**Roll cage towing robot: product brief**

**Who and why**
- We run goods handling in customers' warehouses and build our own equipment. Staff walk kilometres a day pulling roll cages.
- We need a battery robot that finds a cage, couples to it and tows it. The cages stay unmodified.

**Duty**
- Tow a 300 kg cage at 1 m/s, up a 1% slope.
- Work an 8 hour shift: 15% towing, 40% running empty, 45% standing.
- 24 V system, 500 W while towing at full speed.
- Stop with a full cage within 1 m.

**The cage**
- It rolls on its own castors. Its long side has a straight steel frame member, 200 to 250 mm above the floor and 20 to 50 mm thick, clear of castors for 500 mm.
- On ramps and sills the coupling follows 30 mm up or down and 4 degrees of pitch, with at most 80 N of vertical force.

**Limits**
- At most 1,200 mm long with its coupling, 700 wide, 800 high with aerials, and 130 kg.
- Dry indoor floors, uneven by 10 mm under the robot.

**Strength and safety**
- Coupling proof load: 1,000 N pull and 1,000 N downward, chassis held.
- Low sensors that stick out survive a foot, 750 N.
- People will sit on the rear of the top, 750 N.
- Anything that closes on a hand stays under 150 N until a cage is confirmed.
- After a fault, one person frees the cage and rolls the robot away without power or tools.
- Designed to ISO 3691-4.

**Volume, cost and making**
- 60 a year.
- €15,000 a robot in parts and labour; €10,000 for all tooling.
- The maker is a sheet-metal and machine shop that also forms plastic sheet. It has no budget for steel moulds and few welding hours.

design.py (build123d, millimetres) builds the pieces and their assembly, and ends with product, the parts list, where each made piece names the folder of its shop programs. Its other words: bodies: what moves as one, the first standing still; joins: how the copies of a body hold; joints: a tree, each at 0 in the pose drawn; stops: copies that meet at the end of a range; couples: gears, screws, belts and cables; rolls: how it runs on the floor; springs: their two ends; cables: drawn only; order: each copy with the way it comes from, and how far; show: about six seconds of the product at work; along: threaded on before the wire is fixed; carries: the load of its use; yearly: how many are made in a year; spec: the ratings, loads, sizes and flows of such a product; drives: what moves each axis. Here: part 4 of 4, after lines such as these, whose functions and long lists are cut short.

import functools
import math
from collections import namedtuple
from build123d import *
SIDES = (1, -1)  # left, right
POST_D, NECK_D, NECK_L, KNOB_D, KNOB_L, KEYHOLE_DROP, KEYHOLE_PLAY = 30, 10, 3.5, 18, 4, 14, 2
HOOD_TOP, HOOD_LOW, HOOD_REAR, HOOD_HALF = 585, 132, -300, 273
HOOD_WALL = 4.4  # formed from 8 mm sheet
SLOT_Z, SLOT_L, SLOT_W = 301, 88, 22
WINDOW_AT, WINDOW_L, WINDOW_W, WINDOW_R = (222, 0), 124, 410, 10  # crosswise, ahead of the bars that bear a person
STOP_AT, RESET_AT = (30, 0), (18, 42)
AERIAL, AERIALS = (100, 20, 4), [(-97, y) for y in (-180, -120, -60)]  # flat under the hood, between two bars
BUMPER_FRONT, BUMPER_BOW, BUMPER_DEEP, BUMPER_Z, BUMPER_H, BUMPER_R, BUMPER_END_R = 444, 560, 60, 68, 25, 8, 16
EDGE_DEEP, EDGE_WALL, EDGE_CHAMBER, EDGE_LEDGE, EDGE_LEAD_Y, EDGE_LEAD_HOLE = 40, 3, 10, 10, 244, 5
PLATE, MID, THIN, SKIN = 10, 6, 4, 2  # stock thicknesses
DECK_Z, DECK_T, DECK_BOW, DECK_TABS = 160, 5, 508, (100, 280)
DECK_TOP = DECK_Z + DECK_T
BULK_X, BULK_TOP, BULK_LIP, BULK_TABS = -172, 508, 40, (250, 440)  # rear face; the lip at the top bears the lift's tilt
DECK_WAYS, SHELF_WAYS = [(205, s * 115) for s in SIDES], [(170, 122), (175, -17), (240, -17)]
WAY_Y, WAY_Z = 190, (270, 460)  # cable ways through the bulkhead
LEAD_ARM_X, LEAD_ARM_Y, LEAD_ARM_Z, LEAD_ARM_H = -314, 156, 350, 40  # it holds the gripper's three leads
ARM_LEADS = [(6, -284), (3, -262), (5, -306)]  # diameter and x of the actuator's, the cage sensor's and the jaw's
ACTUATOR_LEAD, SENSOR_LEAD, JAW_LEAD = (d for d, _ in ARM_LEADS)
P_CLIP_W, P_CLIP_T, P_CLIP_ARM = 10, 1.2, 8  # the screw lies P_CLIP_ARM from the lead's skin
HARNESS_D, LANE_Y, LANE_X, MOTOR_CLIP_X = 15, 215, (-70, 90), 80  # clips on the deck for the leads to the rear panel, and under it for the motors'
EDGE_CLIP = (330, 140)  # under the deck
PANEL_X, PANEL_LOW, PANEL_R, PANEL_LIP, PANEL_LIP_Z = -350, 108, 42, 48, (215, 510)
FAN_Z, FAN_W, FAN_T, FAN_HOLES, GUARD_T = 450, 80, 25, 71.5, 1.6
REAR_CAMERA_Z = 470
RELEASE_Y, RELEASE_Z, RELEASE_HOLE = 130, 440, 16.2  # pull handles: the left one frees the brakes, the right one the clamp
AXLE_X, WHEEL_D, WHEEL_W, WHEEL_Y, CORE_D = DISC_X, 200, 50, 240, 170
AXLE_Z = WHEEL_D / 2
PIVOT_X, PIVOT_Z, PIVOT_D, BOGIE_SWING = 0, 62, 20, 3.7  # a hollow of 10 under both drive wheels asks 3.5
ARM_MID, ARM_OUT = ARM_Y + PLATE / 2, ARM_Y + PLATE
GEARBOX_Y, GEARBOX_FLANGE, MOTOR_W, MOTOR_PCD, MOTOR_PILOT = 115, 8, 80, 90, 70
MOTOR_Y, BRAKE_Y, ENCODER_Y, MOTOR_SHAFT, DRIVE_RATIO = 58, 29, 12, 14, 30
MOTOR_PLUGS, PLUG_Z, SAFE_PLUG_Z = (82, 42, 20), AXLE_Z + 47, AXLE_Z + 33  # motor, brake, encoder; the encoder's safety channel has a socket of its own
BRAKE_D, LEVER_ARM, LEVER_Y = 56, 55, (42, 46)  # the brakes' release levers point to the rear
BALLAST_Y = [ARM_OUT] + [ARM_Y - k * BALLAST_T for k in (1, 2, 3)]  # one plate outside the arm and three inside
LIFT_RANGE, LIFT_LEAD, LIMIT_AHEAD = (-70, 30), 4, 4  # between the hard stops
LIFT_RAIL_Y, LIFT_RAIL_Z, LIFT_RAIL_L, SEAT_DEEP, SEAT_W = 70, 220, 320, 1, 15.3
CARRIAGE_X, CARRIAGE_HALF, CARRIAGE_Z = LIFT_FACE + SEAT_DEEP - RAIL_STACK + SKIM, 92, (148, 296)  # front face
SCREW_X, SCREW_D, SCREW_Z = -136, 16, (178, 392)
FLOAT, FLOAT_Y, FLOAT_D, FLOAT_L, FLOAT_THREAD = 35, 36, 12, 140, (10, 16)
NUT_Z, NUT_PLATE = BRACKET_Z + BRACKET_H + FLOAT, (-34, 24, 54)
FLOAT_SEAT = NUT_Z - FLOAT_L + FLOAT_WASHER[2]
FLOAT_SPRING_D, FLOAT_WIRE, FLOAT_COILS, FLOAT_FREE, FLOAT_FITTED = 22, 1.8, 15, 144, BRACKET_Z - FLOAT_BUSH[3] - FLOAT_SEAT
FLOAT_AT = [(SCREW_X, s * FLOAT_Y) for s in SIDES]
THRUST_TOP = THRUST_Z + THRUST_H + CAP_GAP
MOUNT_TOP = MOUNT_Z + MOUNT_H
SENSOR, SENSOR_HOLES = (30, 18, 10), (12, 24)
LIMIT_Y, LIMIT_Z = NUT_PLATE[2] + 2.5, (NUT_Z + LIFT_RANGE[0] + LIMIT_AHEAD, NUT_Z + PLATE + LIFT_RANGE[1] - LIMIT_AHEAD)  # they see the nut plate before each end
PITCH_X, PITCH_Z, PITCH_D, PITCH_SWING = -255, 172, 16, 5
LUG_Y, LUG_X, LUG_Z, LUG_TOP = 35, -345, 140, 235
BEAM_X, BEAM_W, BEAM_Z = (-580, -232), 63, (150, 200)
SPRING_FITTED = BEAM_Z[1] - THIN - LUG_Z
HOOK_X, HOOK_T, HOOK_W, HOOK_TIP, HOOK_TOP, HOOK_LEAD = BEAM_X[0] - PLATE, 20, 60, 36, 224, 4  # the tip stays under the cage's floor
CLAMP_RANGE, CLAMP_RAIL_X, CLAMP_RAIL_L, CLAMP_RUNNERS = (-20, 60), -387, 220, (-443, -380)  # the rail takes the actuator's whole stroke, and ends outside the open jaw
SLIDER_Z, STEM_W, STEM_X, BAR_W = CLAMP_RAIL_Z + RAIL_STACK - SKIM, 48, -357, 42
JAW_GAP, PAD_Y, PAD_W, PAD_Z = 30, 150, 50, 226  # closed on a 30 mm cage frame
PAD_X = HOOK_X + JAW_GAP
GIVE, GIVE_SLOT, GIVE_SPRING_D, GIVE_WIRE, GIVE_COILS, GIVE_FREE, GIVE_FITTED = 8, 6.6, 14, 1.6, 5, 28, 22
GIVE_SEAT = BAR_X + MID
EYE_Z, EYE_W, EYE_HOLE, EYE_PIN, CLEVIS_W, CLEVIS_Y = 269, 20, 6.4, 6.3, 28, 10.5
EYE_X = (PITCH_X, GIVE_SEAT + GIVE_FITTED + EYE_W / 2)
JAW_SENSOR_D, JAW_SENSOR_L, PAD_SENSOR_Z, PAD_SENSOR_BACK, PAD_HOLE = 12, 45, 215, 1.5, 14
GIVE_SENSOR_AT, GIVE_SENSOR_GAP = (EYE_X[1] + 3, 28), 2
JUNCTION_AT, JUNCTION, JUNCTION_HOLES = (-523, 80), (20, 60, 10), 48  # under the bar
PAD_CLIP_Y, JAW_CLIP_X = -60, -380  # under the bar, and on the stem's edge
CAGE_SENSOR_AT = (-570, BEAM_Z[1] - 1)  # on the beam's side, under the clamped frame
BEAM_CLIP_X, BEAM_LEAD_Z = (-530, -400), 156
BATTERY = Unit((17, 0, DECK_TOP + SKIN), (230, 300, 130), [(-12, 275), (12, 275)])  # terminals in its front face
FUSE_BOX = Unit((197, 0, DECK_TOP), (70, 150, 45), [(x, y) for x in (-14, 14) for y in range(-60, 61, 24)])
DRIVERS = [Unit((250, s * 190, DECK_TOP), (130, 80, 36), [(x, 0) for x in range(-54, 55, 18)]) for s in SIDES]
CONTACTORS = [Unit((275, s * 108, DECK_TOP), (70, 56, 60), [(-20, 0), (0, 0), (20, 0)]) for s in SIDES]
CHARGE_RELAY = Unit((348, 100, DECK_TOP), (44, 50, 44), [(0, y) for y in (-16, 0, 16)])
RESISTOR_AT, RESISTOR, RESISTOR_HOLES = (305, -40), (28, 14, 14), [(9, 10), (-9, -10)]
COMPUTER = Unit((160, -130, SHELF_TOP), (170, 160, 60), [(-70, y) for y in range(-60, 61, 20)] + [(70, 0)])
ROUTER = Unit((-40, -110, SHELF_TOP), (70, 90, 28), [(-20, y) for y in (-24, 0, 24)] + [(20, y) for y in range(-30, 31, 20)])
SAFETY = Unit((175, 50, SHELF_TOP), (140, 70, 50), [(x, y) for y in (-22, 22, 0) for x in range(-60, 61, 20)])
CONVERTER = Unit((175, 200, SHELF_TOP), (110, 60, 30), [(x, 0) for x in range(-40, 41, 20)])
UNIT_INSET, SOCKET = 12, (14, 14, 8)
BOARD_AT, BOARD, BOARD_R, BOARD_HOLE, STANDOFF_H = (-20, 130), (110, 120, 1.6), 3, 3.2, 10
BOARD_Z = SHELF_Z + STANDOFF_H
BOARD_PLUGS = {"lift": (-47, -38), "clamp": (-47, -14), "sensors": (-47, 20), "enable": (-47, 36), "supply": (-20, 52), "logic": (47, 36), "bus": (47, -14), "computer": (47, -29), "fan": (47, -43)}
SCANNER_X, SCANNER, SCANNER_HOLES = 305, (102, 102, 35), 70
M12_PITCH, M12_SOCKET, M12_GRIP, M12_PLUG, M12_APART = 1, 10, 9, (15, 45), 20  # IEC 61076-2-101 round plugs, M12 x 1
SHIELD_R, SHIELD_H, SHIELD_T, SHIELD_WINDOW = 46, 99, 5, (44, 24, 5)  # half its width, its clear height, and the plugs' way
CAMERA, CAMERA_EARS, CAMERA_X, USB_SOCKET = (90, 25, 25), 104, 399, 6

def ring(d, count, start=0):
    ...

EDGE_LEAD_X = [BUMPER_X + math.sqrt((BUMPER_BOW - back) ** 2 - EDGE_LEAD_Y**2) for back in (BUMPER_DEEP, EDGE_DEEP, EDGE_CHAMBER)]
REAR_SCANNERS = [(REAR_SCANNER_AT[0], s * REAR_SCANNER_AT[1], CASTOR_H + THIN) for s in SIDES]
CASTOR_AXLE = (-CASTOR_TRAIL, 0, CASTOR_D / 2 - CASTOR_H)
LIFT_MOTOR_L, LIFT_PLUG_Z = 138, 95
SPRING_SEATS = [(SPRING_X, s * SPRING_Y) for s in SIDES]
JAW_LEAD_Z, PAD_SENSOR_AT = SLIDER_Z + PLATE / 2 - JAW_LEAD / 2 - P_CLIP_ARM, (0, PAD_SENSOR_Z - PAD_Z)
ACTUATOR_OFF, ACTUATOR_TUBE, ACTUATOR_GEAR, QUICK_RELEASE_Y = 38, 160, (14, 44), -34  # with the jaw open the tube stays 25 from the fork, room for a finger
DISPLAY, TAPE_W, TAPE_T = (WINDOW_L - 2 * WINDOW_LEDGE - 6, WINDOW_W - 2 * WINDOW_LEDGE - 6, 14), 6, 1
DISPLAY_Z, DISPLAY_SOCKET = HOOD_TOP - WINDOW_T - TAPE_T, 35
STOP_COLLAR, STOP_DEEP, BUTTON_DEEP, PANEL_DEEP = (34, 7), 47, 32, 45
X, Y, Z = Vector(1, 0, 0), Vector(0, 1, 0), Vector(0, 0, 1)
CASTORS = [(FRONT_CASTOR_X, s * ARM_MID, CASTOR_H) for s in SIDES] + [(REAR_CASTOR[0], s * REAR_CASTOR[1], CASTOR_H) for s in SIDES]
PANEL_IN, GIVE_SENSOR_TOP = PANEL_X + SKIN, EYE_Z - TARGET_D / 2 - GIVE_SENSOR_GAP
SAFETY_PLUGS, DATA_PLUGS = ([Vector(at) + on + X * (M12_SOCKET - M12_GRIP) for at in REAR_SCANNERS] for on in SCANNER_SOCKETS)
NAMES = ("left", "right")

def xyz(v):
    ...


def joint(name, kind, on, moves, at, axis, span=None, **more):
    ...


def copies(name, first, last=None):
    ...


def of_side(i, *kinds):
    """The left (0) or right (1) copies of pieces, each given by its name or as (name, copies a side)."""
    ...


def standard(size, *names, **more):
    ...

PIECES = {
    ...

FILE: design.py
    **standard("ISO4017 M8x12", "Castor bolt with thread lock"),
    **standard("ISO4017 M8x20", "Rear castor bolt"),
    **standard("ISO4026 M6x12", "Pivot set screw"),
    **standard("ISO7040 M6", "Carrier nut"),
    **standard("ISO7040 M8", "Castor nut", "Ballast nut"),
    **standard("DIN6799 5", "Clevis clip"),
    **standard("ISO7089 M12", "Float washer"),
    **standard("ISO2338 6x16", "Hanger dowel"),
    **standard("INSERT M5x8", "Hood insert", "Post insert"),
    **standard("CLINCH M5", "Clinch nut"),
    **standard("STANDOFF M3x10", "Standoff"),
}

BODIES = {"frame": ["Deck-1"]}
JOINTS, COUPLES, DRIVES, STOPS = [], [], [], []
for i, (side, s) in enumerate(zip(NAMES, SIDES)):
    BODIES[f"{side} bogie"] = of_side(i, "Bogie arm", "Castor foot", "Pivot boss", ("Boss screw", 3), ("Pivot bush", 2), ("Ballast plate", len(BALLAST_Y)), ("Ballast screw", 2), ("Ballast nut", 2), "Bearing housing", ("Wheel bearing outer ring", 2), "Housing circlip",
                                      "Wheel gearbox case", ("Gearbox screw", 4), "Wheel motor stator", "Wheel brake", "Brake lever", "Wheel encoder", ("Motor screw", 4), "Castor plate", ("Castor bolt with thread lock", 4))
    BODIES[f"{side} wheel"] = of_side(i, "Wheel shaft", ("Wheel bearing inner ring", 2), "Wheel key", "Gearbox key", "Wheel spacer", "Wheel core", "Tyre", "Tyre band", "Wheel gearbox output", "Wheel washer") + of_side(i + 2, "End screw")
    BODIES[f"{side} rotor"] = of_side(i, "Wheel motor rotor", "Wheel gearbox input")
    JOINTS += [joint(f"{side} bogie", "hinge", "frame", f"{side} bogie", (PIVOT_X, s * ARM_MID, PIVOT_Z), Y, (-BOGIE_SWING, BOGIE_SWING), holds_by="load"),  # the floor under its two wheels sets it
               joint(f"{side} wheel", "hinge", f"{side} bogie", f"{side} wheel", (AXLE_X, s * (WHEEL_Y + WHEEL_W / 2), AXLE_Z), Y),
               joint(f"{side} rotor", "hinge", f"{side} bogie", f"{side} rotor", (AXLE_X, s * GEARBOX_Y, AXLE_Z), Y)]
    COUPLES += [{"follows": f"{side} rotor", "drive": f"{side} wheel", "ratio": DRIVE_RATIO, "between": of_side(i, "Wheel gearbox input", "Wheel gearbox output"), "unit": True}]
    # 1.27 N m (1.9 at the driver's 30 A) through 30:1 at 90 %; the gearbox limits the peak; 1.05 m/s
    DRIVES += [{"joint": f"{side} wheel", "by": of_side(i, "Wheel motor stator", "Wheel motor rotor"), "rated": 34, "peak": 45, "speed": 600, "brake": True}]
    STOPS += [{"joint": f"{side} bogie", "at": k * BOGIE_SWING, "between": [f"Bogie arm-{i + 1}", stop]} for k, stop in zip((-1, 1), of_side(i, ("Bump stop", 2)))]

CASTOR_NAMES = [f"{end} {side} castor" for end in ("front", "rear") for side in NAMES]
for i, (name, at) in enumerate(zip(CASTOR_NAMES, CASTORS)):
    BODIES[f"{name} fork"], BODIES[f"{name} wheel"] = of_side(i, "Castor fork"), of_side(i, "Castor wheel")
    JOINTS += [joint(f"{name} swivel", "hinge", f"{NAMES[i]} bogie" if i < 2 else "frame", f"{name} fork", at, Z),
               joint(f"{name} wheel", "hinge", f"{name} fork", f"{name} wheel", Vector(at) + CASTOR_AXLE, Y)]

BODIES |= {
    "lead screw": ["Lead screw-1", "Lock nut-1", "Stop collar-1", "Coupling-1", "Lift motor shaft-1", *copies("Screw bearing inner ring", 1, 2)],
    "nut": ["Nut plate-1", "Lead nut-1", *copies("Nut screw", 1, 4), *copies("Float bolt", 1, 2), *copies("Float washer", 1, 2), *copies("Float spring", 1, 2)],
    "carriage": ["Carriage plate-1", "Spring bridge-1", "Nut bracket-1", *copies("Carriage lug", 1, 2), *copies("Lift block", 1, 4), *copies("Carriage screw", 1, 16), *copies("Bracket screw", 1, 2),
                 *copies("Float bush", 1, 2), *copies("Pitch bush", 1, 2), *copies("Spring seat screw", 1, 2), *copies("Pitch spring", 1, 2)],
    "gripper": ["Gripper beam-1", "Beam end plate-1", "Pitch pin-1", "Stop pin-1", "Hook-1", "Rail bed-1", "Clamp rail-1", "Clamp actuator-1", "Clevis pin-1", "Clevis clip-1", *copies("Beam clevis", 1, 2), *copies("Beam rib", 1, 2), *copies("Pin circlip", 1, 2),
                *copies("Hook screw", 1, 2), *copies("Clamp rail screw", 1, 4), *copies("Spring seat screw", 3, 4), "Cage sensor-1", *copies("Sensor screw", 5, 6), *copies("Sensor lead clip", 2, 3), *copies("Clip screw", 4, 5)],
    "clamp rod": ["Clamp actuator rod-1", "Rod pin-1", "Pin sleeve-1", "Clevis clip-2"],
    "pad slider": ["Slider plate-1", "Spring lug-1", "Spring seat screw-5", "Clamp spring-1", "Sensor junction-1", "Sensor lead clip-4", "Jaw lead clip-2", *copies("Clamp block", 1, 2), *copies("Slider screw", 1, 8),
                   *copies("Slider clevis", 1, 2), *copies("Pad plate", 1, 2), *copies("Clamp pad", 1, 2), *copies("Jaw sensor", 1, 3), *copies("Sensor nut", 1, 3), *copies("Sensor screw", 7, 8), *copies("Clip screw", 6, 7)],
}
# The hook rises behind the cage's base frame, the robot creeps forward until they meet, and the pads press on the frame's outside. Screw and actuator lock themselves, so a stop keeps the grip;
# without power the right pull handle lets the clamp go, and the floating beam is pushed down clear of the cage. The left handle frees both brakes.
JOINTS += [
    joint("lift", "slide", "frame", "nut", (SCREW_X, 0, NUT_Z), Z, LIFT_RANGE),
    joint("float", "slide", "nut", "carriage", (CARRIAGE_X, 0, LIFT_RAIL_Z), Z, (-FLOAT, FLOAT)),
    joint("lead screw", "hinge", "frame", "lead screw", (SCREW_X, 0, THRUST_TOP), -Z),
    joint("pitch", "hinge", "carriage", "gripper", (PITCH_X, 0, PITCH_Z), Y, (-PITCH_SWING, PITCH_SWING)),
    joint("clamp", "slide", "gripper", "clamp rod", (EYE_X[1], 0, EYE_Z), X, CLAMP_RANGE),  # between the actuator's end switches
    joint("give", "slide", "clamp rod", "pad slider", (CLAMP_RUNNERS[0], 0, SLIDER_Z), X, (0, GIVE)),
]
COUPLES += [{"follows": "lead screw", "drive": "lift", "ratio": 360 / LIFT_LEAD, "between": ["Lead screw-1", "Lead nut-1"], "unit": True}]
DRIVES += [{"joint": "lift", "by": ["Lift motor-1", "Lift motor shaft-1"], "rated": 1000, "peak": 1500, "speed": 20},  # 1.7 N m on a lead of 4 at 40 %
           {"joint": "clamp", "by": ["Clamp actuator-1", "Clamp actuator rod-1"], "rated": 1500, "peak": 1500, "speed": 12}]
STOPS += [{"joint": "pitch", "at": k * PITCH_SWING, "between": ["Stop pin-1", "Carriage lug-1"]} for k in SIDES]
STOPS += [{"joint": "give", "at": at, "between": ["Rod pin-1", "Slider clevis-1"]} for at in (0, GIVE)]
STOPS += [{"joint": "lift", "at": LIFT_RANGE[0], "between": ["Lead nut-1", "Stop collar-1"]}, {"joint": "lift", "at": LIFT_RANGE[1], "between": ["Nut plate-1", "Thrust block-1"]},
          {"joint": "float", "at": FLOAT, "between": ["Nut bracket-1", "Nut plate-1"]}, {"joint": "float", "at": -FLOAT, "between": ["Float bush-1", "Float washer-1"]}]

JOINS = [["Deck-1", "Bulkhead-1", "weld"], ["Lead arm-1", "Bulkhead-1", "weld"], ["Beam end plate-1", "Gripper beam-1", "weld"], ["Stop pin-1", "Gripper beam-1", "press"], ["Coupling-1", "Lead screw-1", "clamp"], ["Coupling-1", "Lift motor shaft-1", "clamp"],
         ["Display window-1", "Hood-1", "glue"], ["Display tape-1", "Display window-1", "glue"], ["Display-1", "Display tape-1", "glue"], ["Safety edge-1", "Bumper rail-1", "glue"],
         ["Rail bed-1", "Gripper beam-1", "weld"], ["Stop collar-1", "Lead screw-1", "clamp"], ["Spring lug-1", "Slider plate-1", "weld"], ["Clevis clip-1", "Clevis pin-1", "snap"], ["Clevis clip-2", "Rod pin-1", "snap"]]
JOINS += [[c, to, how] for names, to, how in ((copies("Standoff", 1, 6) + copies("Clinch nut", 1, 6), "Shelf-1", "press"), (copies("Hood block", 1, 4) + copies("Nose block", 1, 2) + copies("Aerial", 1, 3), "Hood-1", "glue"),
                                              (copies("Deck grommet", 1, 2), "Deck-1", "snap"), (copies("Bulkhead grommet", 1, 4), "Bulkhead-1", "snap"),
                                              (copies("Shelf grommet", 1, 3), "Shelf-1", "snap"), (copies("Clinch nut", 13, 14), "Rear panel-1", "press"), (copies("Float bush", 1, 2), "Nut bracket-1", "press"),
                                              (copies("Battery cushion", 1, 2), "Battery-1", "glue"), (copies("Beam rib", 1, 2), "Gripper beam-1", "weld")) for c in names]
for i, cover in enumerate(("Left cover-1", "Right cover-1")):
    JOINS += [[*of_side(i, piece), to, "weld"] for piece, to in (("Side wall", "Deck-1"), ("Side wall", "Bulkhead-1"), ("Wing gusset", "Bulkhead-1"), ("Carriage lug", "Carriage plate-1"), ("Carriage lug", "Spring bridge-1"), ("Beam clevis", "Gripper beam-1"),
                                                                 ("Slider clevis", "Slider plate-1"), ("Pad plate", "Slider plate-1"), ("Scanner guard", "Bulkhead-1"), ("Guard rib", "Bulkhead-1"))]
    JOINS += [[*of_side(i, a, b), how] for a, b, how in (("Castor foot", "Bogie arm", "weld"), ("Tyre band", "Wheel core", "press"), ("Pitch bush", "Carriage lug", "press"), ("Clamp pad", "Pad plate", "glue"),
                                                         ("Wheel gearbox input", "Wheel motor rotor", "clamp"), ("Housing circlip", "Bearing housing", "snap"), ("Hanger dowel", "Pivot hanger", "press"),
                                                         ("Guard rib", "Scanner guard", "weld"), ("Side wall", "Scanner guard", "weld"))]
    JOINS += [[c, *of_side(i, to), "press"] for piece, to in (("Pivot bush", "Pivot boss"), ("Wheel bearing inner ring", "Wheel shaft")) for c in of_side(i, (piece, 2))]
    JOINS += [[c, *of_side(i, "Side wall"), "press"] for c in of_side(i + 2, ("Clinch nut", 3))]
    JOINS += [[c, cover, "glue"] for c in of_side(i, "Trim band", ("Hanging post", 4), ("Screw post", 2))]
    # The inserts are melted in with a hot tip
    JOINS += [[a, b, "press"] for a, b in zip(of_side(i, ("Hood insert", 3), ("Post insert", 2)), of_side(i, ("Hood block", 2), "Nose block", ("Screw post", 2)))]
    JOINS += [[*of_side(i, "Pin circlip"), "Pitch pin-1", "snap"]]


def put(names, way=None, travel=60):
    return {"put": [names] if isinstance(names, str) else names} | ({"from": xyz(way), "travel": travel} if way else {})


def lead_in(names, *moves):
    """Several straight moves, from the place outward."""
    return put(names) | {"path": [xyz(move) for move in moves]}


def group(name, *steps):
    return {"group": name, "steps": list(steps)}


def castor_bolts(i, name):
    """They come in sideways, past the axle's nuts."""
    return [lead_in(of_side(i, (name, 4))[k::2], Z * -24, Y * 20 * s, Z * -80) for k, s in enumerate(SIDES)]


def bogie_steps(i):
    side, out = NAMES[i], Y * SIDES[i]
    rings = [[f"Wheel bearing {ring} ring-{2 * i + k}" for ring in ("outer", "inner")] for k in (1, 2)]
    return [
        group(f"{side} hub", put(of_side(i, "Wheel shaft")), put(rings[0], -out), put(rings[1], out), put(of_side(i, "Bearing housing"), out, 110), put(of_side(i, "Housing circlip"), -out), put(of_side(i, "Gearbox key"), X * SIDES[i], 8)),
        group(f"{side} boss", put(of_side(i, "Pivot boss")), put(f"Pivot bush-{2 * i + 1}", -out, 20), put(f"Pivot bush-{2 * i + 2}", out, 20)),
        group(f"{side} bogie", put(of_side(i, "Bogie arm")), put(of_side(i, "Castor foot"), -Z, 20), put(f"@{side} boss", out), put(of_side(i, ("Boss screw", 3)), out, 30), put(f"@{side} hub", -out, 110),
              put(of_side(i, "Wheel gearbox case", "Wheel gearbox output", "Wheel gearbox input"), -out), put(of_side(i, ("Gearbox screw", 4)), -out, 80),
              put(of_side(i, "Wheel motor stator", "Wheel motor rotor", "Wheel brake", "Brake lever", "Wheel encoder"), -out), put(of_side(i, ("Motor screw", 4)), -out, 110),
              *[put(plate, -X, 80) for plate in of_side(i, ("Ballast plate", len(BALLAST_Y)))], put(of_side(i, ("Ballast screw", 2)), -out, 120), put(of_side(i, ("Ballast nut", 2)), out, 20),
              put(of_side(i, "Castor plate", "Castor fork", "Castor wheel"), -Z), *castor_bolts(i, "Castor bolt with thread lock")),
        put(f"@{side} bogie", out, 280), put(of_side(i, "End washer"), out), put(of_side(i, "End screw"), out),
    ]


def wheel_steps(i):
    side, out = NAMES[i], Y * SIDES[i]
    return [
        group(f"{side} wheel", put(of_side(i, "Wheel core")), put(of_side(i, "Tyre", "Tyre band"), out)),
        put(of_side(i, "Wheel spacer"), out), put(of_side(i, "Wheel key"), X * SIDES[i], 10), put(f"@{side} wheel", out), put(of_side(i, "Wheel washer"), out, 20), put(of_side(i + 2, "End screw"), out, 30),
    ]


def cover_steps(i):
    side, out = NAMES[i], Y * SIDES[i]
    return [
        group(f"{side} cover", put(f"{side.title()} cover-1"), put(of_side(i, "Trim band", ("Hanging post", 4), ("Screw post", 2)), -out), put(of_side(i, ("Post insert", 2)), -out, 20),
              put(of_side(i, "Cover strap"), -out, 20), put(of_side(i, ("Post screw", 2)), -out, 20)),
        lead_in(f"@{side} cover", Z * KEYHOLE_DROP, out * 60), put(of_side(i, "Cover screw"), -X, 20),
    ]


ORDER = [
    put("Bulkhead-1"), put("Deck-1", X), put(["Lead arm-1", *copies("Wing gusset", 1, 2)], -X, 20), put(copies("Scanner guard", 1, 2), Z, 20), put(copies("Guard rib", 1, 2), Z, 20),
    *[step for i, s in enumerate(SIDES) for step in (group(f"{NAMES[i]} wall", put(of_side(i, "Side wall")), put(of_side(i + 2, ("Clinch nut", 3)), Y * -s, 10)), put(f"@{NAMES[i]} wall", Y * s))],
    put(copies("Deck grommet", 1, 2), Z, 20), put(copies("Bulkhead grommet", 1, 4), X, 20), put(copies("Bump stop", 1, 4), -Z, 30),

    group("screw", put("Thrust block-1"), *[put(of_side(k, "Screw bearing outer ring", "Screw bearing inner ring"), Z, 30) for k in (0, 1)], put("Bearing cap-1", Z, 20), put(copies("Cap screw", 1, 2), Z, 20),
          put("Lead screw-1", -Z, 70), put("Lock nut-1", Z, 40), put("Nut plate-1", -Z, 140), put("Lead nut-1", -Z, 140), put(copies("Nut screw", 1, 4), -Z, 30), put("Stop collar-1", -Z, 30)),
    group("bracket", put("Nut bracket-1"), put(copies("Float bush", 1, 2), -Z, 30)),
    group("carriage", put("Carriage plate-1"), put(copies("Carriage lug", 1, 2), -X, 20), put("Spring bridge-1", -Z, 20), put("Pitch bush-1", -Y, 20), put("Pitch bush-2", Y, 20), put(copies("Spring seat screw", 1, 2), Z)),
    group("lift", put("Lift plate-1"), put(copies("Lift rail", 1, 2), -X, 20), put(copies("Lift rail screw", 1, 12), -X, 30), put(["Lift block-1", "Lift block-3"], -Z, 150), put(["Lift block-2", "Lift block-4"], Z, 150),
          put(copies("Limit sensor", 1, 2), X, 20), put(copies("Sensor screw", 1, 4), X, 30), put("@bracket", X, 60), put("@screw", Z, 130), put("Motor mount-1", X, 30), put(copies("Block screw", 1, 4), -X, 30),
          put("@carriage", -X, 30), put(copies("Carriage screw", 1, 16) + copies("Bracket screw", 1, 2), -X, 30)),
    put("@lift", -X, 280), put(copies("Lift plate screw", 1, 6), X, 30),
    put(copies("Float spring", 1, 2), -Z, 90), put(copies("Float washer", 1, 2), -Z, 20), put(copies("Float bolt", 1, 2), -Z, 170),
    put("Coupling-1", Z, 130), put(["Lift motor-1", "Lift motor shaft-1"], Z, 100), put(copies("Motor screw", 9, 12), Z, 160),

    group("beam", put("Gripper beam-1"), put("Beam end plate-1", -X, 20), put("Beam rib-1", -Z), put("Beam rib-2", -Z), put(["Rail bed-1", *copies("Beam clevis", 1, 2)], Z, 20), put(copies("Spring seat screw", 3, 4), -Z), put("Clamp rail-1", Z, 20), put(copies("Clamp rail screw", 1, 4), Z, 30),
          put("Clamp block-2", -X, 150), put("Clamp block-1", -X, 90),
          group("slider", put("Slider plate-1"), put(copies("Slider clevis", 1, 2), Z, 20), put(["Spring lug-1", *copies("Pad plate", 1, 2)], -X, 20), put(copies("Clamp pad", 1, 2), -X, 20),
                put("Spring seat screw-5", X, 50), put("Clamp spring-1", X, 50), put(copies("Jaw sensor", 1, 2), X, 20), put(copies("Sensor nut", 1, 2), X, 40), put("Jaw sensor-3", -Z, 30), put("Sensor nut-3", -Z, 30),
                put(["Sensor junction-1", "Sensor lead clip-4"], -Z, 20), put([*copies("Sensor screw", 7, 8), "Clip screw-6"], -Z, 30), put("Jaw lead clip-2", Y, 20), put("Clip screw-7", Y, 20)),
          put(["Cage sensor-1", *copies("Sensor lead clip", 2, 3)], Y, 20), put(copies("Sensor screw", 5, 6) + copies("Clip screw", 4, 5), Y, 30),
          put("@slider", Z), put(copies("Slider screw", 1, 8), Z, 30), put("Hook-1", -X, 20), put(copies("Hook screw", 1, 2), -X, 40),
          put(["Clamp actuator-1", "Clamp actuator rod-1"], Z), put("Clevis pin-1", Y, 45), group("rod pin", put("Rod pin-1"), put("Pin sleeve-1", -Y)), put("@rod pin", Y, 45),
          put(copies("Clevis clip", 1, 2), -Z, 10)),
    put(copies("Pitch spring", 1, 2), Z), put("@beam", Z, 450), put("Pitch pin-1", Y, 110), put("Pin circlip-1", Y, 10), put("Pin circlip-2", -Y, 10), put("Stop pin-1", Y, 100),
    put(["Actuator lead clip-1", "Sensor lead clip-1", "Jaw lead clip-1"], Y, 20), put(copies("Clip screw", 1, 3), Y, 20),

    put(["Fuse box-1", "Charge relay-1", *copies("Wheel driver", 1, 2), *copies("Contactor", 1, 2)], Z, 440), put(copies("Deck unit screw", 1, 24), -Z, 20),
    put(["Precharge resistor-1", *copies("Harness clip", 1, 4)], Z, 30), put(copies("Resistor screw", 1, 2) + copies("Clip screw", 8, 11), Z, 20),
    put([*copies("Harness clip", 5, 6), "Sensor lead clip-5"], -Z, 20), put(copies("Clip screw", 12, 14), -Z, 20),
    put(["Front scanner-1", "Scanner window-1"], -Z, 100), put(copies("Scanner screw", 1, 4), Z, 30),
    # hangers and bogies go on their shaft on the bench, and the whole axle is lifted onto the deck's dowel holes
    *[group(f"{side} hanger", put(of_side(i, "Pivot hanger")), put(of_side(i, "Hanger dowel"), Z, 20)) for i, side in enumerate(NAMES)],
    group("axle", put("Pivot shaft-1"), put("@left hanger", Y, 80), put("@right hanger", -Y, 80), *bogie_steps(0), *bogie_steps(1)),
    put("@axle", -Z, 140), put(copies("Hanger screw", 1, 4), Z, 30), put(copies("Pivot set screw", 1, 2), -Z, 20),
    *wheel_steps(0), *wheel_steps(1),
    *[put(of_side(i, "Castor plate", "Castor fork", "Castor wheel"), -Z) for i in (2, 3)], *castor_bolts(0, "Rear castor bolt"), *castor_bolts(1, "Rear castor bolt"), lead_in(copies("Castor nut", 1, 8), Z * 110, X * -140),
    # the rear scanners' leads are drawn out through their guards and plugged in the open; then each scanner slides in under its roof
    *[step for i, side in enumerate(NAMES) for step in (group(f"{side} scanner", put(of_side(i, "Rear scanner")), put(of_side(i, "Scanner plug", "Ethernet plug"), X, 20)), put(f"@{side} scanner", -X, 140))],
    put(copies("Rear scanner screw", 1, 4), -Z, 20),
    group("front camera", put("Camera stand-1"), put("Depth camera-1", -X, 30), put(copies("Camera screw", 1, 2), X, 20)), put("@front camera", Z, 200), put(copies("Stand screw", 1, 2), Z, 20),
    put("Battery tray-1", Z, 420), put("Battery-1", Z, 420), put(copies("Battery cushion", 1, 2), Z, 260), put(copies("Battery strap", 1, 2), Z, 420), put(copies("Strap screw", 1, 4), Z, 20),
    group("shelf", put("Shelf-1"), put(copies("Clinch nut", 1, 3), -Y, 10), put(copies("Clinch nut", 4, 6), Y, 10), put(copies("Standoff", 1, 6), -Z, 20), put(copies("Shelf grommet", 1, 3), Z, 20),
          put(["Computer-1", "Router-1", "Safety controller-1", "Converter-1", "Control board-1"], Z, 20), put(copies("Shelf unit screw", 1, 16), -Z, 20), put(copies("Board screw", 1, 6), Z, 20)),
    put("@shelf", Z, 220), put(copies("Shelf screw", 1, 3), Y, 20), put(copies("Shelf screw", 4, 6), -Y, 20),
    group("bumper", put("Bumper carrier-1"), put("Bumper rail-1", Z, 50), put(copies("Bumper screw", 1, 4), -Z, 20), put("Safety edge-1", X, 20)),

    put("@bumper", X, 100), put(copies("Carrier screw", 1, 2), Y, 20), put(copies("Carrier screw", 3, 4), -Y, 20),
    *[lead_in(of_side(i, ("Carrier nut", 2)), Y * -20 * s, X * 130) for i, s in enumerate(SIDES)],
    group("rear panel", put("Rear panel-1"), put(["Depth camera-2", "Fan-1", *copies("Clinch nut", 13, 14)], X, 30), put(copies("Camera screw", 3, 4) + copies("Fan screw", 1, 4) + ["Isolator-1", "Charging socket-1"], -X),
          *[put(of_side(i, "Release body", "Release handle"), -X) for i in (0, 1)],
          put(["Switch nut-1", "Socket nut-1", "Fan guard-1", *copies("Button nut", 1, 2)], X), put(copies("Fan screw", 5, 8), X, 20)),
    put("@rear panel", Z, 490), put(copies("Panel screw", 1, 3), Y, 20), put(copies("Panel screw", 4, 6), -Y, 20),
    put(copies("Hood bar", 1, 4), Z), put(copies("Bar screw", 1, 4), Y, 20), put(copies("Bar screw", 5, 8), -Y, 20), put(copies("Bump stop", 5, 16), Z, 20),
    group("hood", put("Hood-1"), put(copies("Hood block", 1, 4), -Z), put(copies("Nose block", 1, 2), -X), put(copies("Hood insert", 1, 3), Y, 20), put(copies("Hood insert", 4, 6), -Y, 20),
          put("Display window-1", Z, 20), put("Display tape-1", -Z, 30), put("Display-1", -Z, 30), put(["Emergency stop body-1", "Emergency stop head-1"], Z), put("Reset button-1", Z),
          put(["Switch nut-2", "Button nut-3", *copies("Aerial", 1, 3)], -Z)),
    lead_in("@hood", Z * 12, X * 30, Z * 460), put(copies("Hood screw", 1, 3), Y, 20), put(copies("Hood screw", 4, 6), -Y, 20),
    *cover_steps(0), *cover_steps(1),
]


def cable(d, *way, finish="black rubber", bend=3.5):
    """A cable through corners, rounded to bend times d; a body's name stands before the corners that it carries."""
    body, corners = "frame", []
    for item in way:
        if isinstance(item, str):
            body = item
        else:
            corners.append((body, Vector(item)))
    ways = [(b - a).normalized() for (_, a), (_, b) in zip(corners, corners[1:])]
    points = [(*corners[0], ways[0])]
    for (body, at), before, after in zip(corners[1:], ways, ways[1:]):
        back = bend * d * math.tan(math.radians(before.get_angle(after) / 2))
        points += [(body, at - before * back, before), (body, at + after * back, after)] if back > 1 else [(body, at, after)]
    points.append((*corners[-1], ways[-1]))
    return {"d": d, "finish": finish, "through": [[body, xyz(at), xyz(heading)] for body, at, heading in points]}


def socket(unit, k, shift=0):
    (x, y, z), (dx, dy) = unit.at, unit.sockets[k]
    return x + dx + shift, y + dy, z + unit.size[2] + SOCKET[2]


def plug(name, shift=0):
    return BOARD_AT[0] + BOARD_PLUGS[name][0], BOARD_AT[1] + BOARD_PLUGS[name][1] + shift, BOARD_Z + BOARD[2]


def leave(at, z):
    return at, (*at[:2], z)


def reach(at, z):
    return (*at[:2], z), at


def riser(x, y, z0, z1):
    return (x, y, z0), (x, y, z1)


def lane(way, k):
    """One of seven places in a grommet: 0 is its middle, and the others lie round it."""
    x, y = ring(26, 6)[k - 1] if k else (0, 0)
    return way[0] + x, way[1] + y


def through_bulkhead(k, s=1):
    """Forward, through an upper grommet."""
    y, z = lane((WAY_Y, WAY_Z[1]), k)
    return (BULK_X - 36, s * y, z), (BULK_X + 36, s * y, z)


def through_shelf(way, k, low, high, end):
    """Up from the height low, and over to a socket on the shelf."""
    return *riser(*lane(SHELF_WAYS[way], k), low, high), *reach(end, high)


def along_deck(s, shift, z):
    """From the rear panel through a lower grommet and the deck's clips, and up to z ahead of the battery."""
    y = s * (LANE_Y + shift)
    return (PANEL_BACK, s * (WAY_Y + shift), WAY_Z[0]), (-125, s * (WAY_Y + shift), WAY_Z[0]), (-110, y, LANE_Z), *riser(155, y, LANE_Z, z)


POWER, SIGNAL, DATA = "#d8641c rubber", "grey rubber", "#2c62b0 rubber"
CORE, CLIP_MID = 7.5, P_CLIP_T + HARNESS_D / 2  # a single core of 10 mm2; the middle of a clip
PANEL_BACK, PACK_FRONT, UNDER_HOOD, LANE_Z = PANEL_X + PANEL_DEEP, BATTERY.at[0] + BATTERY.size[0] / 2 + 8, HOOD_TOP - HOOD_WALL - AERIAL[2], DECK_TOP + CLIP_MID
SENSOR_X, SENSOR_END = BULK_X + SENSOR[2] - 3, LIMIT_Y + SENSOR[0]
GLAND = (EYE_X[0] - sum(ACTUATOR_GEAR) / 2, 0, EYE_Z + ACTUATOR_OFF + 28)
CLAMP_CLIP, SENSOR_CLIP, JAW_CLIP = ((x, LEAD_ARM_Y + THIN + P_CLIP_T + d / 2) for d, x in ARM_LEADS)
BEAM_LEAD_Y, EDGE_LEAD_Z = BEAM_W / 2 + P_CLIP_T + SENSOR_LEAD / 2, (BUMPER_Z + BUMPER_H / 2, DECK_Z - P_CLIP_T - SENSOR_LEAD / 2)
SCANNER_PLUG_X, SCANNER_PLUG_Z, LEVER_X, QUICK_RELEASE_Z = SCANNER_X - SCANNER[0] / 2 - 10, DECK_Z - 22, AXLE_X - LEVER_ARM, EYE_Z + ACTUATOR_OFF / 2
TAGS = [(RESISTOR_AT[0] + k * (RESISTOR[0] / 2 + 8), RESISTOR_AT[1], DECK_TOP + RESISTOR[2] / 2) for k in (-1, 1)]
PAD_TAIL, JUNCTION_FACE, JUNCTION_Z = PAD_X + PAD_SENSOR_BACK + JAW_SENSOR_L, JUNCTION_AT[0] + JUNCTION[0] / 2, SLIDER_Z - JUNCTION[2] / 2
PAD_LEAD_Z, JAW_LEAD_Y = SLIDER_Z - P_CLIP_T - SENSOR_LEAD / 2, STEM_W / 2 + P_CLIP_T + JAW_LEAD / 2

# Supply rails
#   Pack, 25.9 V, 80 Ah, 100 A peak: battery -> main fuse (63 A, 100 mm from the terminal) -> isolator -> fuse box, in single cores of 10 mm2.
#   Charging, 20 A: socket (30 A) -> charge relay (40 A) -> its own fuse (30 A) -> isolator -> main fuse -> pack, 2 x 4 mm2. The plug bridges two pilot contacts: through one the charger
#     closes the relay, so the open socket is dead; the other is passed on to the safety controller, so the robot can't drive while plugged in.
#   Switched, 46 A (68 A peak): fuse box -> left contactor -> right contactor -> fuse box. The left one closes a second earlier, and the resistor across the right one charges the capacitors.
#     Drives: 30 A fuse -> wheel driver (20 A, 30 A peak), 2 x 4 mm2 each. Gripper: 10 A fuse -> the control board's bridges (6 A, 7.6 at both limits).
#   Logic, 24 V, 5.5 A: 10 A fuse -> converter -> computer (router, display, cameras), safety controller (scanners, safety sensors, contactor coils, brakes), control board, and both drivers' logic.
#   Energy: 120 W standing, 200 W running empty, 500 W towing at full speed. A shift of 15 % towing, 40 % running and 45 % standing or gripping takes 210 W.
# Loads and inputs
#   Wheel motor and encoder: that side's driver. Brake (0.35 A) and the encoder's safety channel: the safety controller. All four leads go down through the deck grommet and a clip.
#   Lift motor with encoder (3 A, limited to 4.6) and clamp actuator with potentiometer (limited to its 3 A): the control board's two bridges.
#   Limit sensors, fan: the control board. Drivers: CAN and logic supply to the left one, safe torque off from the safety controller to the right one;
#   the cable between them passes all three on. Each scanner has a second lead, Ethernet to the router's switch, which takes its scans to the computer.
#   Stop button (two channels), reset button, three scanners, safety edge, brake handle's switch, cage sensor, the jaw's three sensors: the safety controller.
# Safety controller
#   Stop: it has the drivers ramp down (1.5 m/s2, 0.8 with a cage), then takes off their torque, opens both poles of each brake's coil and drops both contactors, whose mirror contacts it reads back; that cuts lift and clamp too.
#     If the wheels' speed doesn't fall as it should, or the safety edge trips, it does all this at once. Each shift begins with a trial of both brakes against their motors.
#   Fields: it chooses them by both wheels' speed and direction, and by the cage sensor and the pads' sensors, which tell that a cage is held. It shortens the rear fields for docking only under 0.3 m/s,
#     and the front one only under 0.15. Close beside the closed covers no scanner sees, so it lets no corner swing sideways faster than 0.3 m/s.
#   Clamp: its enable lead alone wakes the clamp's bridge. If the slider gives before all three sensors see steel, it takes that away and drops the contactors; the reset button then lets the jaw back off.
# The hood's six leads are unplugged through the side windows before it is lifted. The plugs inside the body, and the ties that bundle the leads between clips and grommets, are left out
CABLES = [
    *[cable(CORE, (PACK_FRONT, y, z), *reach(socket(FUSE_BOX, k), z), finish=POWER) for k, (y, z) in enumerate(BATTERY.sockets, 2)],
    cable(CORE, *along_deck(-1, -CORE / 2, 248), *reach(socket(FUSE_BOX, 0), 248), finish=POWER),
    cable(CORE, *along_deck(-1, CORE / 2, 284), *reach(socket(FUSE_BOX, 1), 284), finish=POWER),
    cable(11, *along_deck(1, -2, 305), *reach(socket(CHARGE_RELAY, 2), 305), finish=POWER),
    cable(11, *leave(socket(CHARGE_RELAY, 0), 300), *reach(socket(FUSE_BOX, 5), 300), finish=POWER),
    cable(4, *along_deck(1, 5.5, 360), *reach(socket(CHARGE_RELAY, 1, 3), 360), finish=SIGNAL),
    cable(4, *leave(socket(CHARGE_RELAY, 1, -3), 322), *through_shelf(0, 3, 322, 480, socket(SAFETY, 10)), finish=SIGNAL),
    cable(CORE, *leave(socket(FUSE_BOX, 10), 262), *reach(socket(CONTACTORS[0], 0), 262), finish=POWER),
    cable(CORE, *leave(socket(CONTACTORS[0], 2), 262), *reach(socket(CONTACTORS[1], 2), 262), finish=POWER),
    cable(CORE, *leave(socket(CONTACTORS[1], 0), 262), *reach(socket(FUSE_BOX, 7), 262), finish=POWER),
    *[cable(3, tag, *riser(tag[0] + out, *tag[1:], 248), *reach(socket(CONTACTORS[1], k, 5.5), 248), finish=POWER) for tag, out, k in zip(TAGS, (-12, 12), (0, 2))],
    cable(6, *leave(socket(FUSE_BOX, 9), 330), *through_shelf(0, 0, 330, 470, socket(CONVERTER, 2)), finish=POWER),
    cable(6, *leave(socket(FUSE_BOX, 4), 272), *through_shelf(0, 4, 272, 470, plug("supply")), finish=POWER),
    cable(5, *leave(socket(CONVERTER, 4), 530), *reach(socket(COMPUTER, 7), 530), finish=POWER),
    cable(5, *leave(socket(CONVERTER, 3), 490), *reach(socket(SAFETY, 11), 490), finish=POWER),
    cable(5, *leave(socket(CONVERTER, 0), 462), *reach(plug("logic"), 462), finish=POWER),
    cable(5, *leave(socket(DRIVERS[0], 6), 340), *through_shelf(0, 2, 340, 490, socket(CONVERTER, 1)), finish=POWER),
    cable(5, *leave(socket(DRIVERS[0], 4), 290), *through_shelf(0, 5, 290, 462, plug("bus")), finish=SIGNAL),
    cable(5, *leave(socket(DRIVERS[0], 5), 290), *reach(socket(DRIVERS[1], 5), 290), finish=SIGNAL),
    cable(5, *leave(socket(DRIVERS[1], 4), 330), *through_shelf(1, 6, 330, 493, socket(SAFETY, 4)), finish=SIGNAL),
    cable(5, *leave(socket(CONTACTORS[0], 1), 300), *through_shelf(0, 1, 300, 482, socket(SAFETY, 12)), finish=SIGNAL),
    cable(5, *leave(socket(CONTACTORS[1], 1), 310), *through_shelf(1, 1, 310, 482, socket(SAFETY, 5)), finish=SIGNAL),
    cable(6, (SCANNER_PLUG_X, -6, SCANNER_PLUG_Z), (212, -6, SCANNER_PLUG_Z), *riser(212, -102, SCANNER_PLUG_Z, 320), *through_shelf(1, 0, 320, 484, socket(SAFETY, 3)), finish=SIGNAL),
    cable(5, (SCANNER_PLUG_X, 6, SCANNER_PLUG_Z), (203, 6, SCANNER_PLUG_Z), *riser(203, -99, SCANNER_PLUG_Z, 310), *through_shelf(1, 5, 310, 490, socket(ROUTER, 5)), finish=DATA),
    cable(SENSOR_LEAD, (EDGE_LEAD_X[2], EDGE_LEAD_Y, EDGE_LEAD_Z[0]), (EDGE_LEAD_X[0] - 14, EDGE_LEAD_Y, EDGE_LEAD_Z[0]), (EDGE_CLIP[0], EDGE_LEAD_Y, EDGE_LEAD_Z[1]), (EDGE_CLIP[0], 120, EDGE_LEAD_Z[1]),
          (290, 102, 148), *riser(212, 102, 148, 350), *through_shelf(0, 6, 350, 500, socket(SAFETY, 13)), finish=SIGNAL),
    cable(5, *leave((*STOP_AT, HOOD_TOP - STOP_DEEP), 496), *reach(socket(SAFETY, 0), 496), finish=SIGNAL),
    cable(4, *leave((*RESET_AT, HOOD_TOP - BUTTON_DEEP), 487), *reach(socket(SAFETY, 7), 487), finish=SIGNAL),
    cable(5, *leave(socket(SAFETY, 2), 500), *reach(socket(COMPUTER, 4), 500), finish=DATA),
    cable(5, *leave(plug("computer"), 507), *reach(socket(COMPUTER, 6), 507), finish=DATA),
    cable(4, *leave(socket(SAFETY, 14), 476), *reach(plug("enable"), 476), finish=SIGNAL),
    cable(5, *leave(socket(ROUTER, 3), 496), *reach(socket(COMPUTER, 2), 496), finish=DATA),
    cable(5, *leave((WINDOW_AT[0] + DISPLAY_SOCKET, WINDOW_AT[1], DISPLAY_Z - DISPLAY[2] - USB_SOCKET), 520), *reach(socket(COMPUTER, 1), 520), finish=DATA),
    cable(5, (CAMERA_X - CAMERA[2] - USB_SOCKET, 0, SLOT_Z), (310, 0, SLOT_Z), *through_shelf(1, 2, 350, 515, socket(COMPUTER, 3)), finish=DATA),
    cable(5, (PANEL_IN + CAMERA[2] + USB_SOCKET, 0, REAR_CAMERA_Z), (-285, 0, REAR_CAMERA_Z), (-230, -48, 518), (-90, -48, 518), *reach(socket(COMPUTER, 5), 518), finish=DATA),
    *[cable(3, *leave((*at, UNDER_HOOD), 530), *reach(socket(ROUTER, k), 530)) for k, at in enumerate(AERIALS)],
    cable(6, (SCREW_X + 32, 0, MOUNT_TOP + LIFT_PLUG_Z), (plug("lift")[0], 0, MOUNT_TOP + LIFT_PLUG_Z), *reach(plug("lift"), MOUNT_TOP + LIFT_PLUG_Z)),
    cable(3, (PANEL_IN + FAN_T, WAY_Y - 22, FAN_Z + 37), (-290, WAY_Y - 22, FAN_Z + 37), *through_bulkhead(2), (-110, WAY_Y, 490), *reach(plug("fan"), 490)),
    cable(3, (PANEL_BACK, RELEASE_Y, RELEASE_Z + 5), (-285, RELEASE_Y, RELEASE_Z + 5), *through_bulkhead(3), (-100, 170, 505), *reach(socket(SAFETY, 9), 505), finish=SIGNAL),
    *[cable(3, (SENSOR_X, SENSOR_END, z), *riser(SENSOR_X, y, z, 435), *reach(plug("sensors", k), 435), finish=SIGNAL) for z, y, k in zip(LIMIT_Z, (128, 122), (3, -3))],
    # the jaw's three sensors, to their junction
    cable(SENSOR_LEAD, "pad slider", (PAD_TAIL, PAD_Y, PAD_SENSOR_Z), (-490, PAD_Y, PAD_SENSOR_Z), (-490, 100, JUNCTION_Z), (JUNCTION_FACE, 100, JUNCTION_Z), finish=SIGNAL),
    cable(SENSOR_LEAD, "pad slider", (PAD_TAIL, -PAD_Y, PAD_SENSOR_Z), (-495, -PAD_Y, PAD_SENSOR_Z), (JUNCTION_AT[0], -95, PAD_LEAD_Z), (JUNCTION_AT[0], JUNCTION_AT[1] - JUNCTION[1] / 2, PAD_LEAD_Z), finish=SIGNAL),
    cable(SENSOR_LEAD, "pad slider", *leave((*GIVE_SENSOR_AT, GIVE_SENSOR_TOP - JAW_SENSOR_L), 204), (-488, 58, 204), (-488, 80, JUNCTION_Z), (JUNCTION_FACE, 80, JUNCTION_Z), finish=SIGNAL),
    # the gripper's three leads hang in loops that follow the lift, the float and the clamp
    cable(JAW_LEAD, "pad slider", (JUNCTION_FACE, 62, JAW_LEAD_Z), (-470, 62, JAW_LEAD_Z), (-420, JAW_LEAD_Y, JAW_LEAD_Z), (JAW_CLIP_X + 15, JAW_LEAD_Y, JAW_LEAD_Z), "gripper", *riser(JAW_CLIP[0], JAW_LEAD_Y, JAW_LEAD_Z, 330),
          *riser(JAW_CLIP[0], 80, 330, 250), "frame", *riser(*JAW_CLIP, 250, WAY_Z[1] + 12), *through_bulkhead(0), (-105, 200, WAY_Z[1] + 4), (-90, 200, 526), *reach(socket(SAFETY, 16), 526), finish=SIGNAL),
    cable(ACTUATOR_LEAD, "gripper", *leave(GLAND, GLAND[2] + 40), (GLAND[0], 60, GLAND[2] + 40), (GLAND[0], 60, 260), "frame", *riser(*CLAMP_CLIP, 260, WAY_Z[1]), *through_bulkhead(4), *reach(plug("clamp"), WAY_Z[1])),
    cable(SENSOR_LEAD, "gripper", *riser(CAGE_SENSOR_AT[0], BEAM_LEAD_Y, CAGE_SENSOR_AT[1] - SENSOR[0], BEAM_LEAD_Z), (-380, BEAM_LEAD_Y, BEAM_LEAD_Z), (-300, 40, 275), (SENSOR_CLIP[0], 40, 355),
          *riser(SENSOR_CLIP[0], 80, 355, 260), "frame", *riser(*SENSOR_CLIP, 260, WAY_Z[1] - 11), *through_bulkhead(5), (-100, 184, WAY_Z[1] - 11), (-80, 184, 496), (60, 112, 496), *reach(socket(SAFETY, 15), 496), finish=SIGNAL),
    # Bowden cables: the brakes' sheath bears on the left lever and its wire pulls the right one; the other cable works the actuator's quick release
    cable(5, (PANEL_BACK, RELEASE_Y, RELEASE_Z), *riser(-240, RELEASE_Y, RELEASE_Z, AXLE_Z - 5), (LEVER_X, RELEASE_Y, AXLE_Z - 5), "left bogie", (LEVER_X, 60, AXLE_Z), (LEVER_X, LEVER_Y[1], AXLE_Z), bend=8),
    cable(1.5, "left bogie", (LEVER_X, LEVER_Y[1], AXLE_Z), "right bogie", (LEVER_X, -LEVER_Y[1], AXLE_Z), finish="steel"),
    cable(5, (PANEL_BACK, -RELEASE_Y, RELEASE_Z), (-235, -RELEASE_Y, RELEASE_Z), (-235, -215, 370), "gripper", (GLAND[0], -170, QUICK_RELEASE_Z), (GLAND[0], QUICK_RELEASE_Y, QUICK_RELEASE_Z), bend=8),
]
for i, s in enumerate(SIDES):
    way_x, way_y = DECK_WAYS[i]
    CABLES += [cable(11, *leave(socket(FUSE_BOX, 11 - 5 * i), 280), *reach(socket(DRIVERS[i], 3), 280), finish=POWER)]
    # straightened, the rear scanners' leads reach out of the guards
    CABLES += [cable(5, at + X * M12_PLUG[1], *riser(x, at.Y, at.Z, through_bulkhead(k)[0][2]), *through_bulkhead(k, s), (-75, s * y, z), *reach(end, z), finish=finish)
               for at, x, k, y, z, end, finish in ((SAFETY_PLUGS[i], -256, 1, 215, 535, socket(SAFETY, 8 - 7 * i), SIGNAL), (DATA_PLUGS[i], -246, 6, 225, 512, socket(ROUTER, 6 - 2 * i), DATA))]
    # motor, brake, encoder and safety channel: where each starts, its place in the grommet (x) and in the clip (y, z), and its plug
    CABLES += [cable(d, *start, *riser(way_x + dx, way_y + 2 * s * dy, start[-1][2], DECK_Z - CLIP_MID + dz), *[(MOTOR_CLIP_X + k * 18, way_y + s * dy, DECK_Z - CLIP_MID + dz) for k in SIDES],
                     f"{NAMES[i]} bogie", (AXLE_X + 68, s * y, z), (AXLE_X + 12, s * y, z), finish=finish)
               for d, start, (dx, dy, dz), (y, z), finish in ((9, leave(socket(DRIVERS[i], 0), 246), (5, 3, 0.5), (MOTOR_PLUGS[0], PLUG_Z), POWER),
                                                              (5, through_shelf(2, 3 + 2 * i, 376, 508 - 8 * i, socket(SAFETY, 19 - i))[::-1], (-4, -3.2, 3.8), (MOTOR_PLUGS[1], PLUG_Z), "black rubber"),
                                                              (5, leave(socket(DRIVERS[i], 2), 266), (1, -4.9, -0.9), (MOTOR_PLUGS[2], PLUG_Z), SIGNAL),
                                                              (5, through_shelf(2, 1 + 5 * i, 366, 496 - 14 * i, socket(SAFETY, 20 - 14 * i))[::-1], (12, -1.7, -4.7), (MOTOR_PLUGS[2], SAFE_PLUG_Z), SIGNAL))]

product = {
    "name": "Roll cage towing robot",
    "yearly": 60,
    "pieces": PIECES,
    "bodies": BODIES,
    "joins": JOINS,
    "joints": JOINTS,
    "stops": STOPS,
    "couples": COUPLES,
    "drives": DRIVES,
    "springs": [{"copy": f"Pitch spring-{k + 1}", "from": ["carriage", xyz((*at, LUG_Z))], "to": ["gripper", xyz((*at, LUG_Z + SPRING_FITTED))]} for k, at in enumerate(SPRING_SEATS)]
               + [{"copy": f"Float spring-{k + 1}", "from": ["nut", xyz((*at, FLOAT_SEAT))], "to": ["carriage", xyz((*at, FLOAT_SEAT + FLOAT_FITTED))]} for k, at in enumerate(FLOAT_AT)]
               + [{"copy": "Clamp spring-1", "from": ["pad slider", xyz((GIVE_SEAT, 0, EYE_Z))], "to": ["clamp rod", xyz((GIVE_SEAT + GIVE_FITTED, 0, EYE_Z))]}],
    "rolls": {"along": xyz(X), "wheels": [[f"{side} wheel", f"Tyre-{i + 1}"] for i, side in enumerate(NAMES)] + [[f"{name} wheel", f"Castor wheel-{i + 1}"] for i, name in enumerate(CASTOR_NAMES)]},
    "carries": [{"on": ["Hook-1"], "newtons": 240, "way": xyz(-X)},  # the drawbar pull of a 300 kg cage, which stands on its own castors
                {"on": ["Gripper beam-1"], "newtons": 60}],  # the float's springs at the end of their travel
    "cables": CABLES,
    "order": ORDER,
    "show": [{"move": {"clamp": CLAMP_RANGE[1], "lift": LIFT_RANGE[0] + LIMIT_AHEAD}, "seconds": 1.2}, {"move": {"roll": -300}, "seconds": 1.2}, {"move": {"lift": 0}, "seconds": 0.9}, {"move": {"clamp": 0}, "seconds": 0.7},
             {"move": {"clamp": -GIVE, "give": GIVE}, "seconds": 0.3}, {"move": {"roll": 600}, "seconds": 2}],
    "spec": {"grams": 100000,
             "volts": 24, "watts": 500, "run_hours": 8,  # 500 W while it tows at full speed; 2070 Wh last 9 h at a shift's mean of 210 W (see the supply rails)
             "loads": [{"on": "Scanner guard-1", "newtons": 750, "way": xyz(-Z), "at": xyz(Vector(REAR_SCANNERS[0]) + Z * (SHIELD_H + SHIELD_T))},  # a foot
                       {"on": "Hook-1", "newtons": 1000, "way": xyz(-X), "at": xyz((HOOK_X, 0, (BEAM_Z[1] + HOOK_TOP) / 2))},
                       {"on": "Gripper beam-1", "newtons": 1000, "way": xyz(-Z), "at": xyz((HOOK_X + JAW_GAP / 2, 0, BEAM_Z[1]))}]},  # proof load of the lift, with the chassis held down; in use the float passes 60 N at most
}
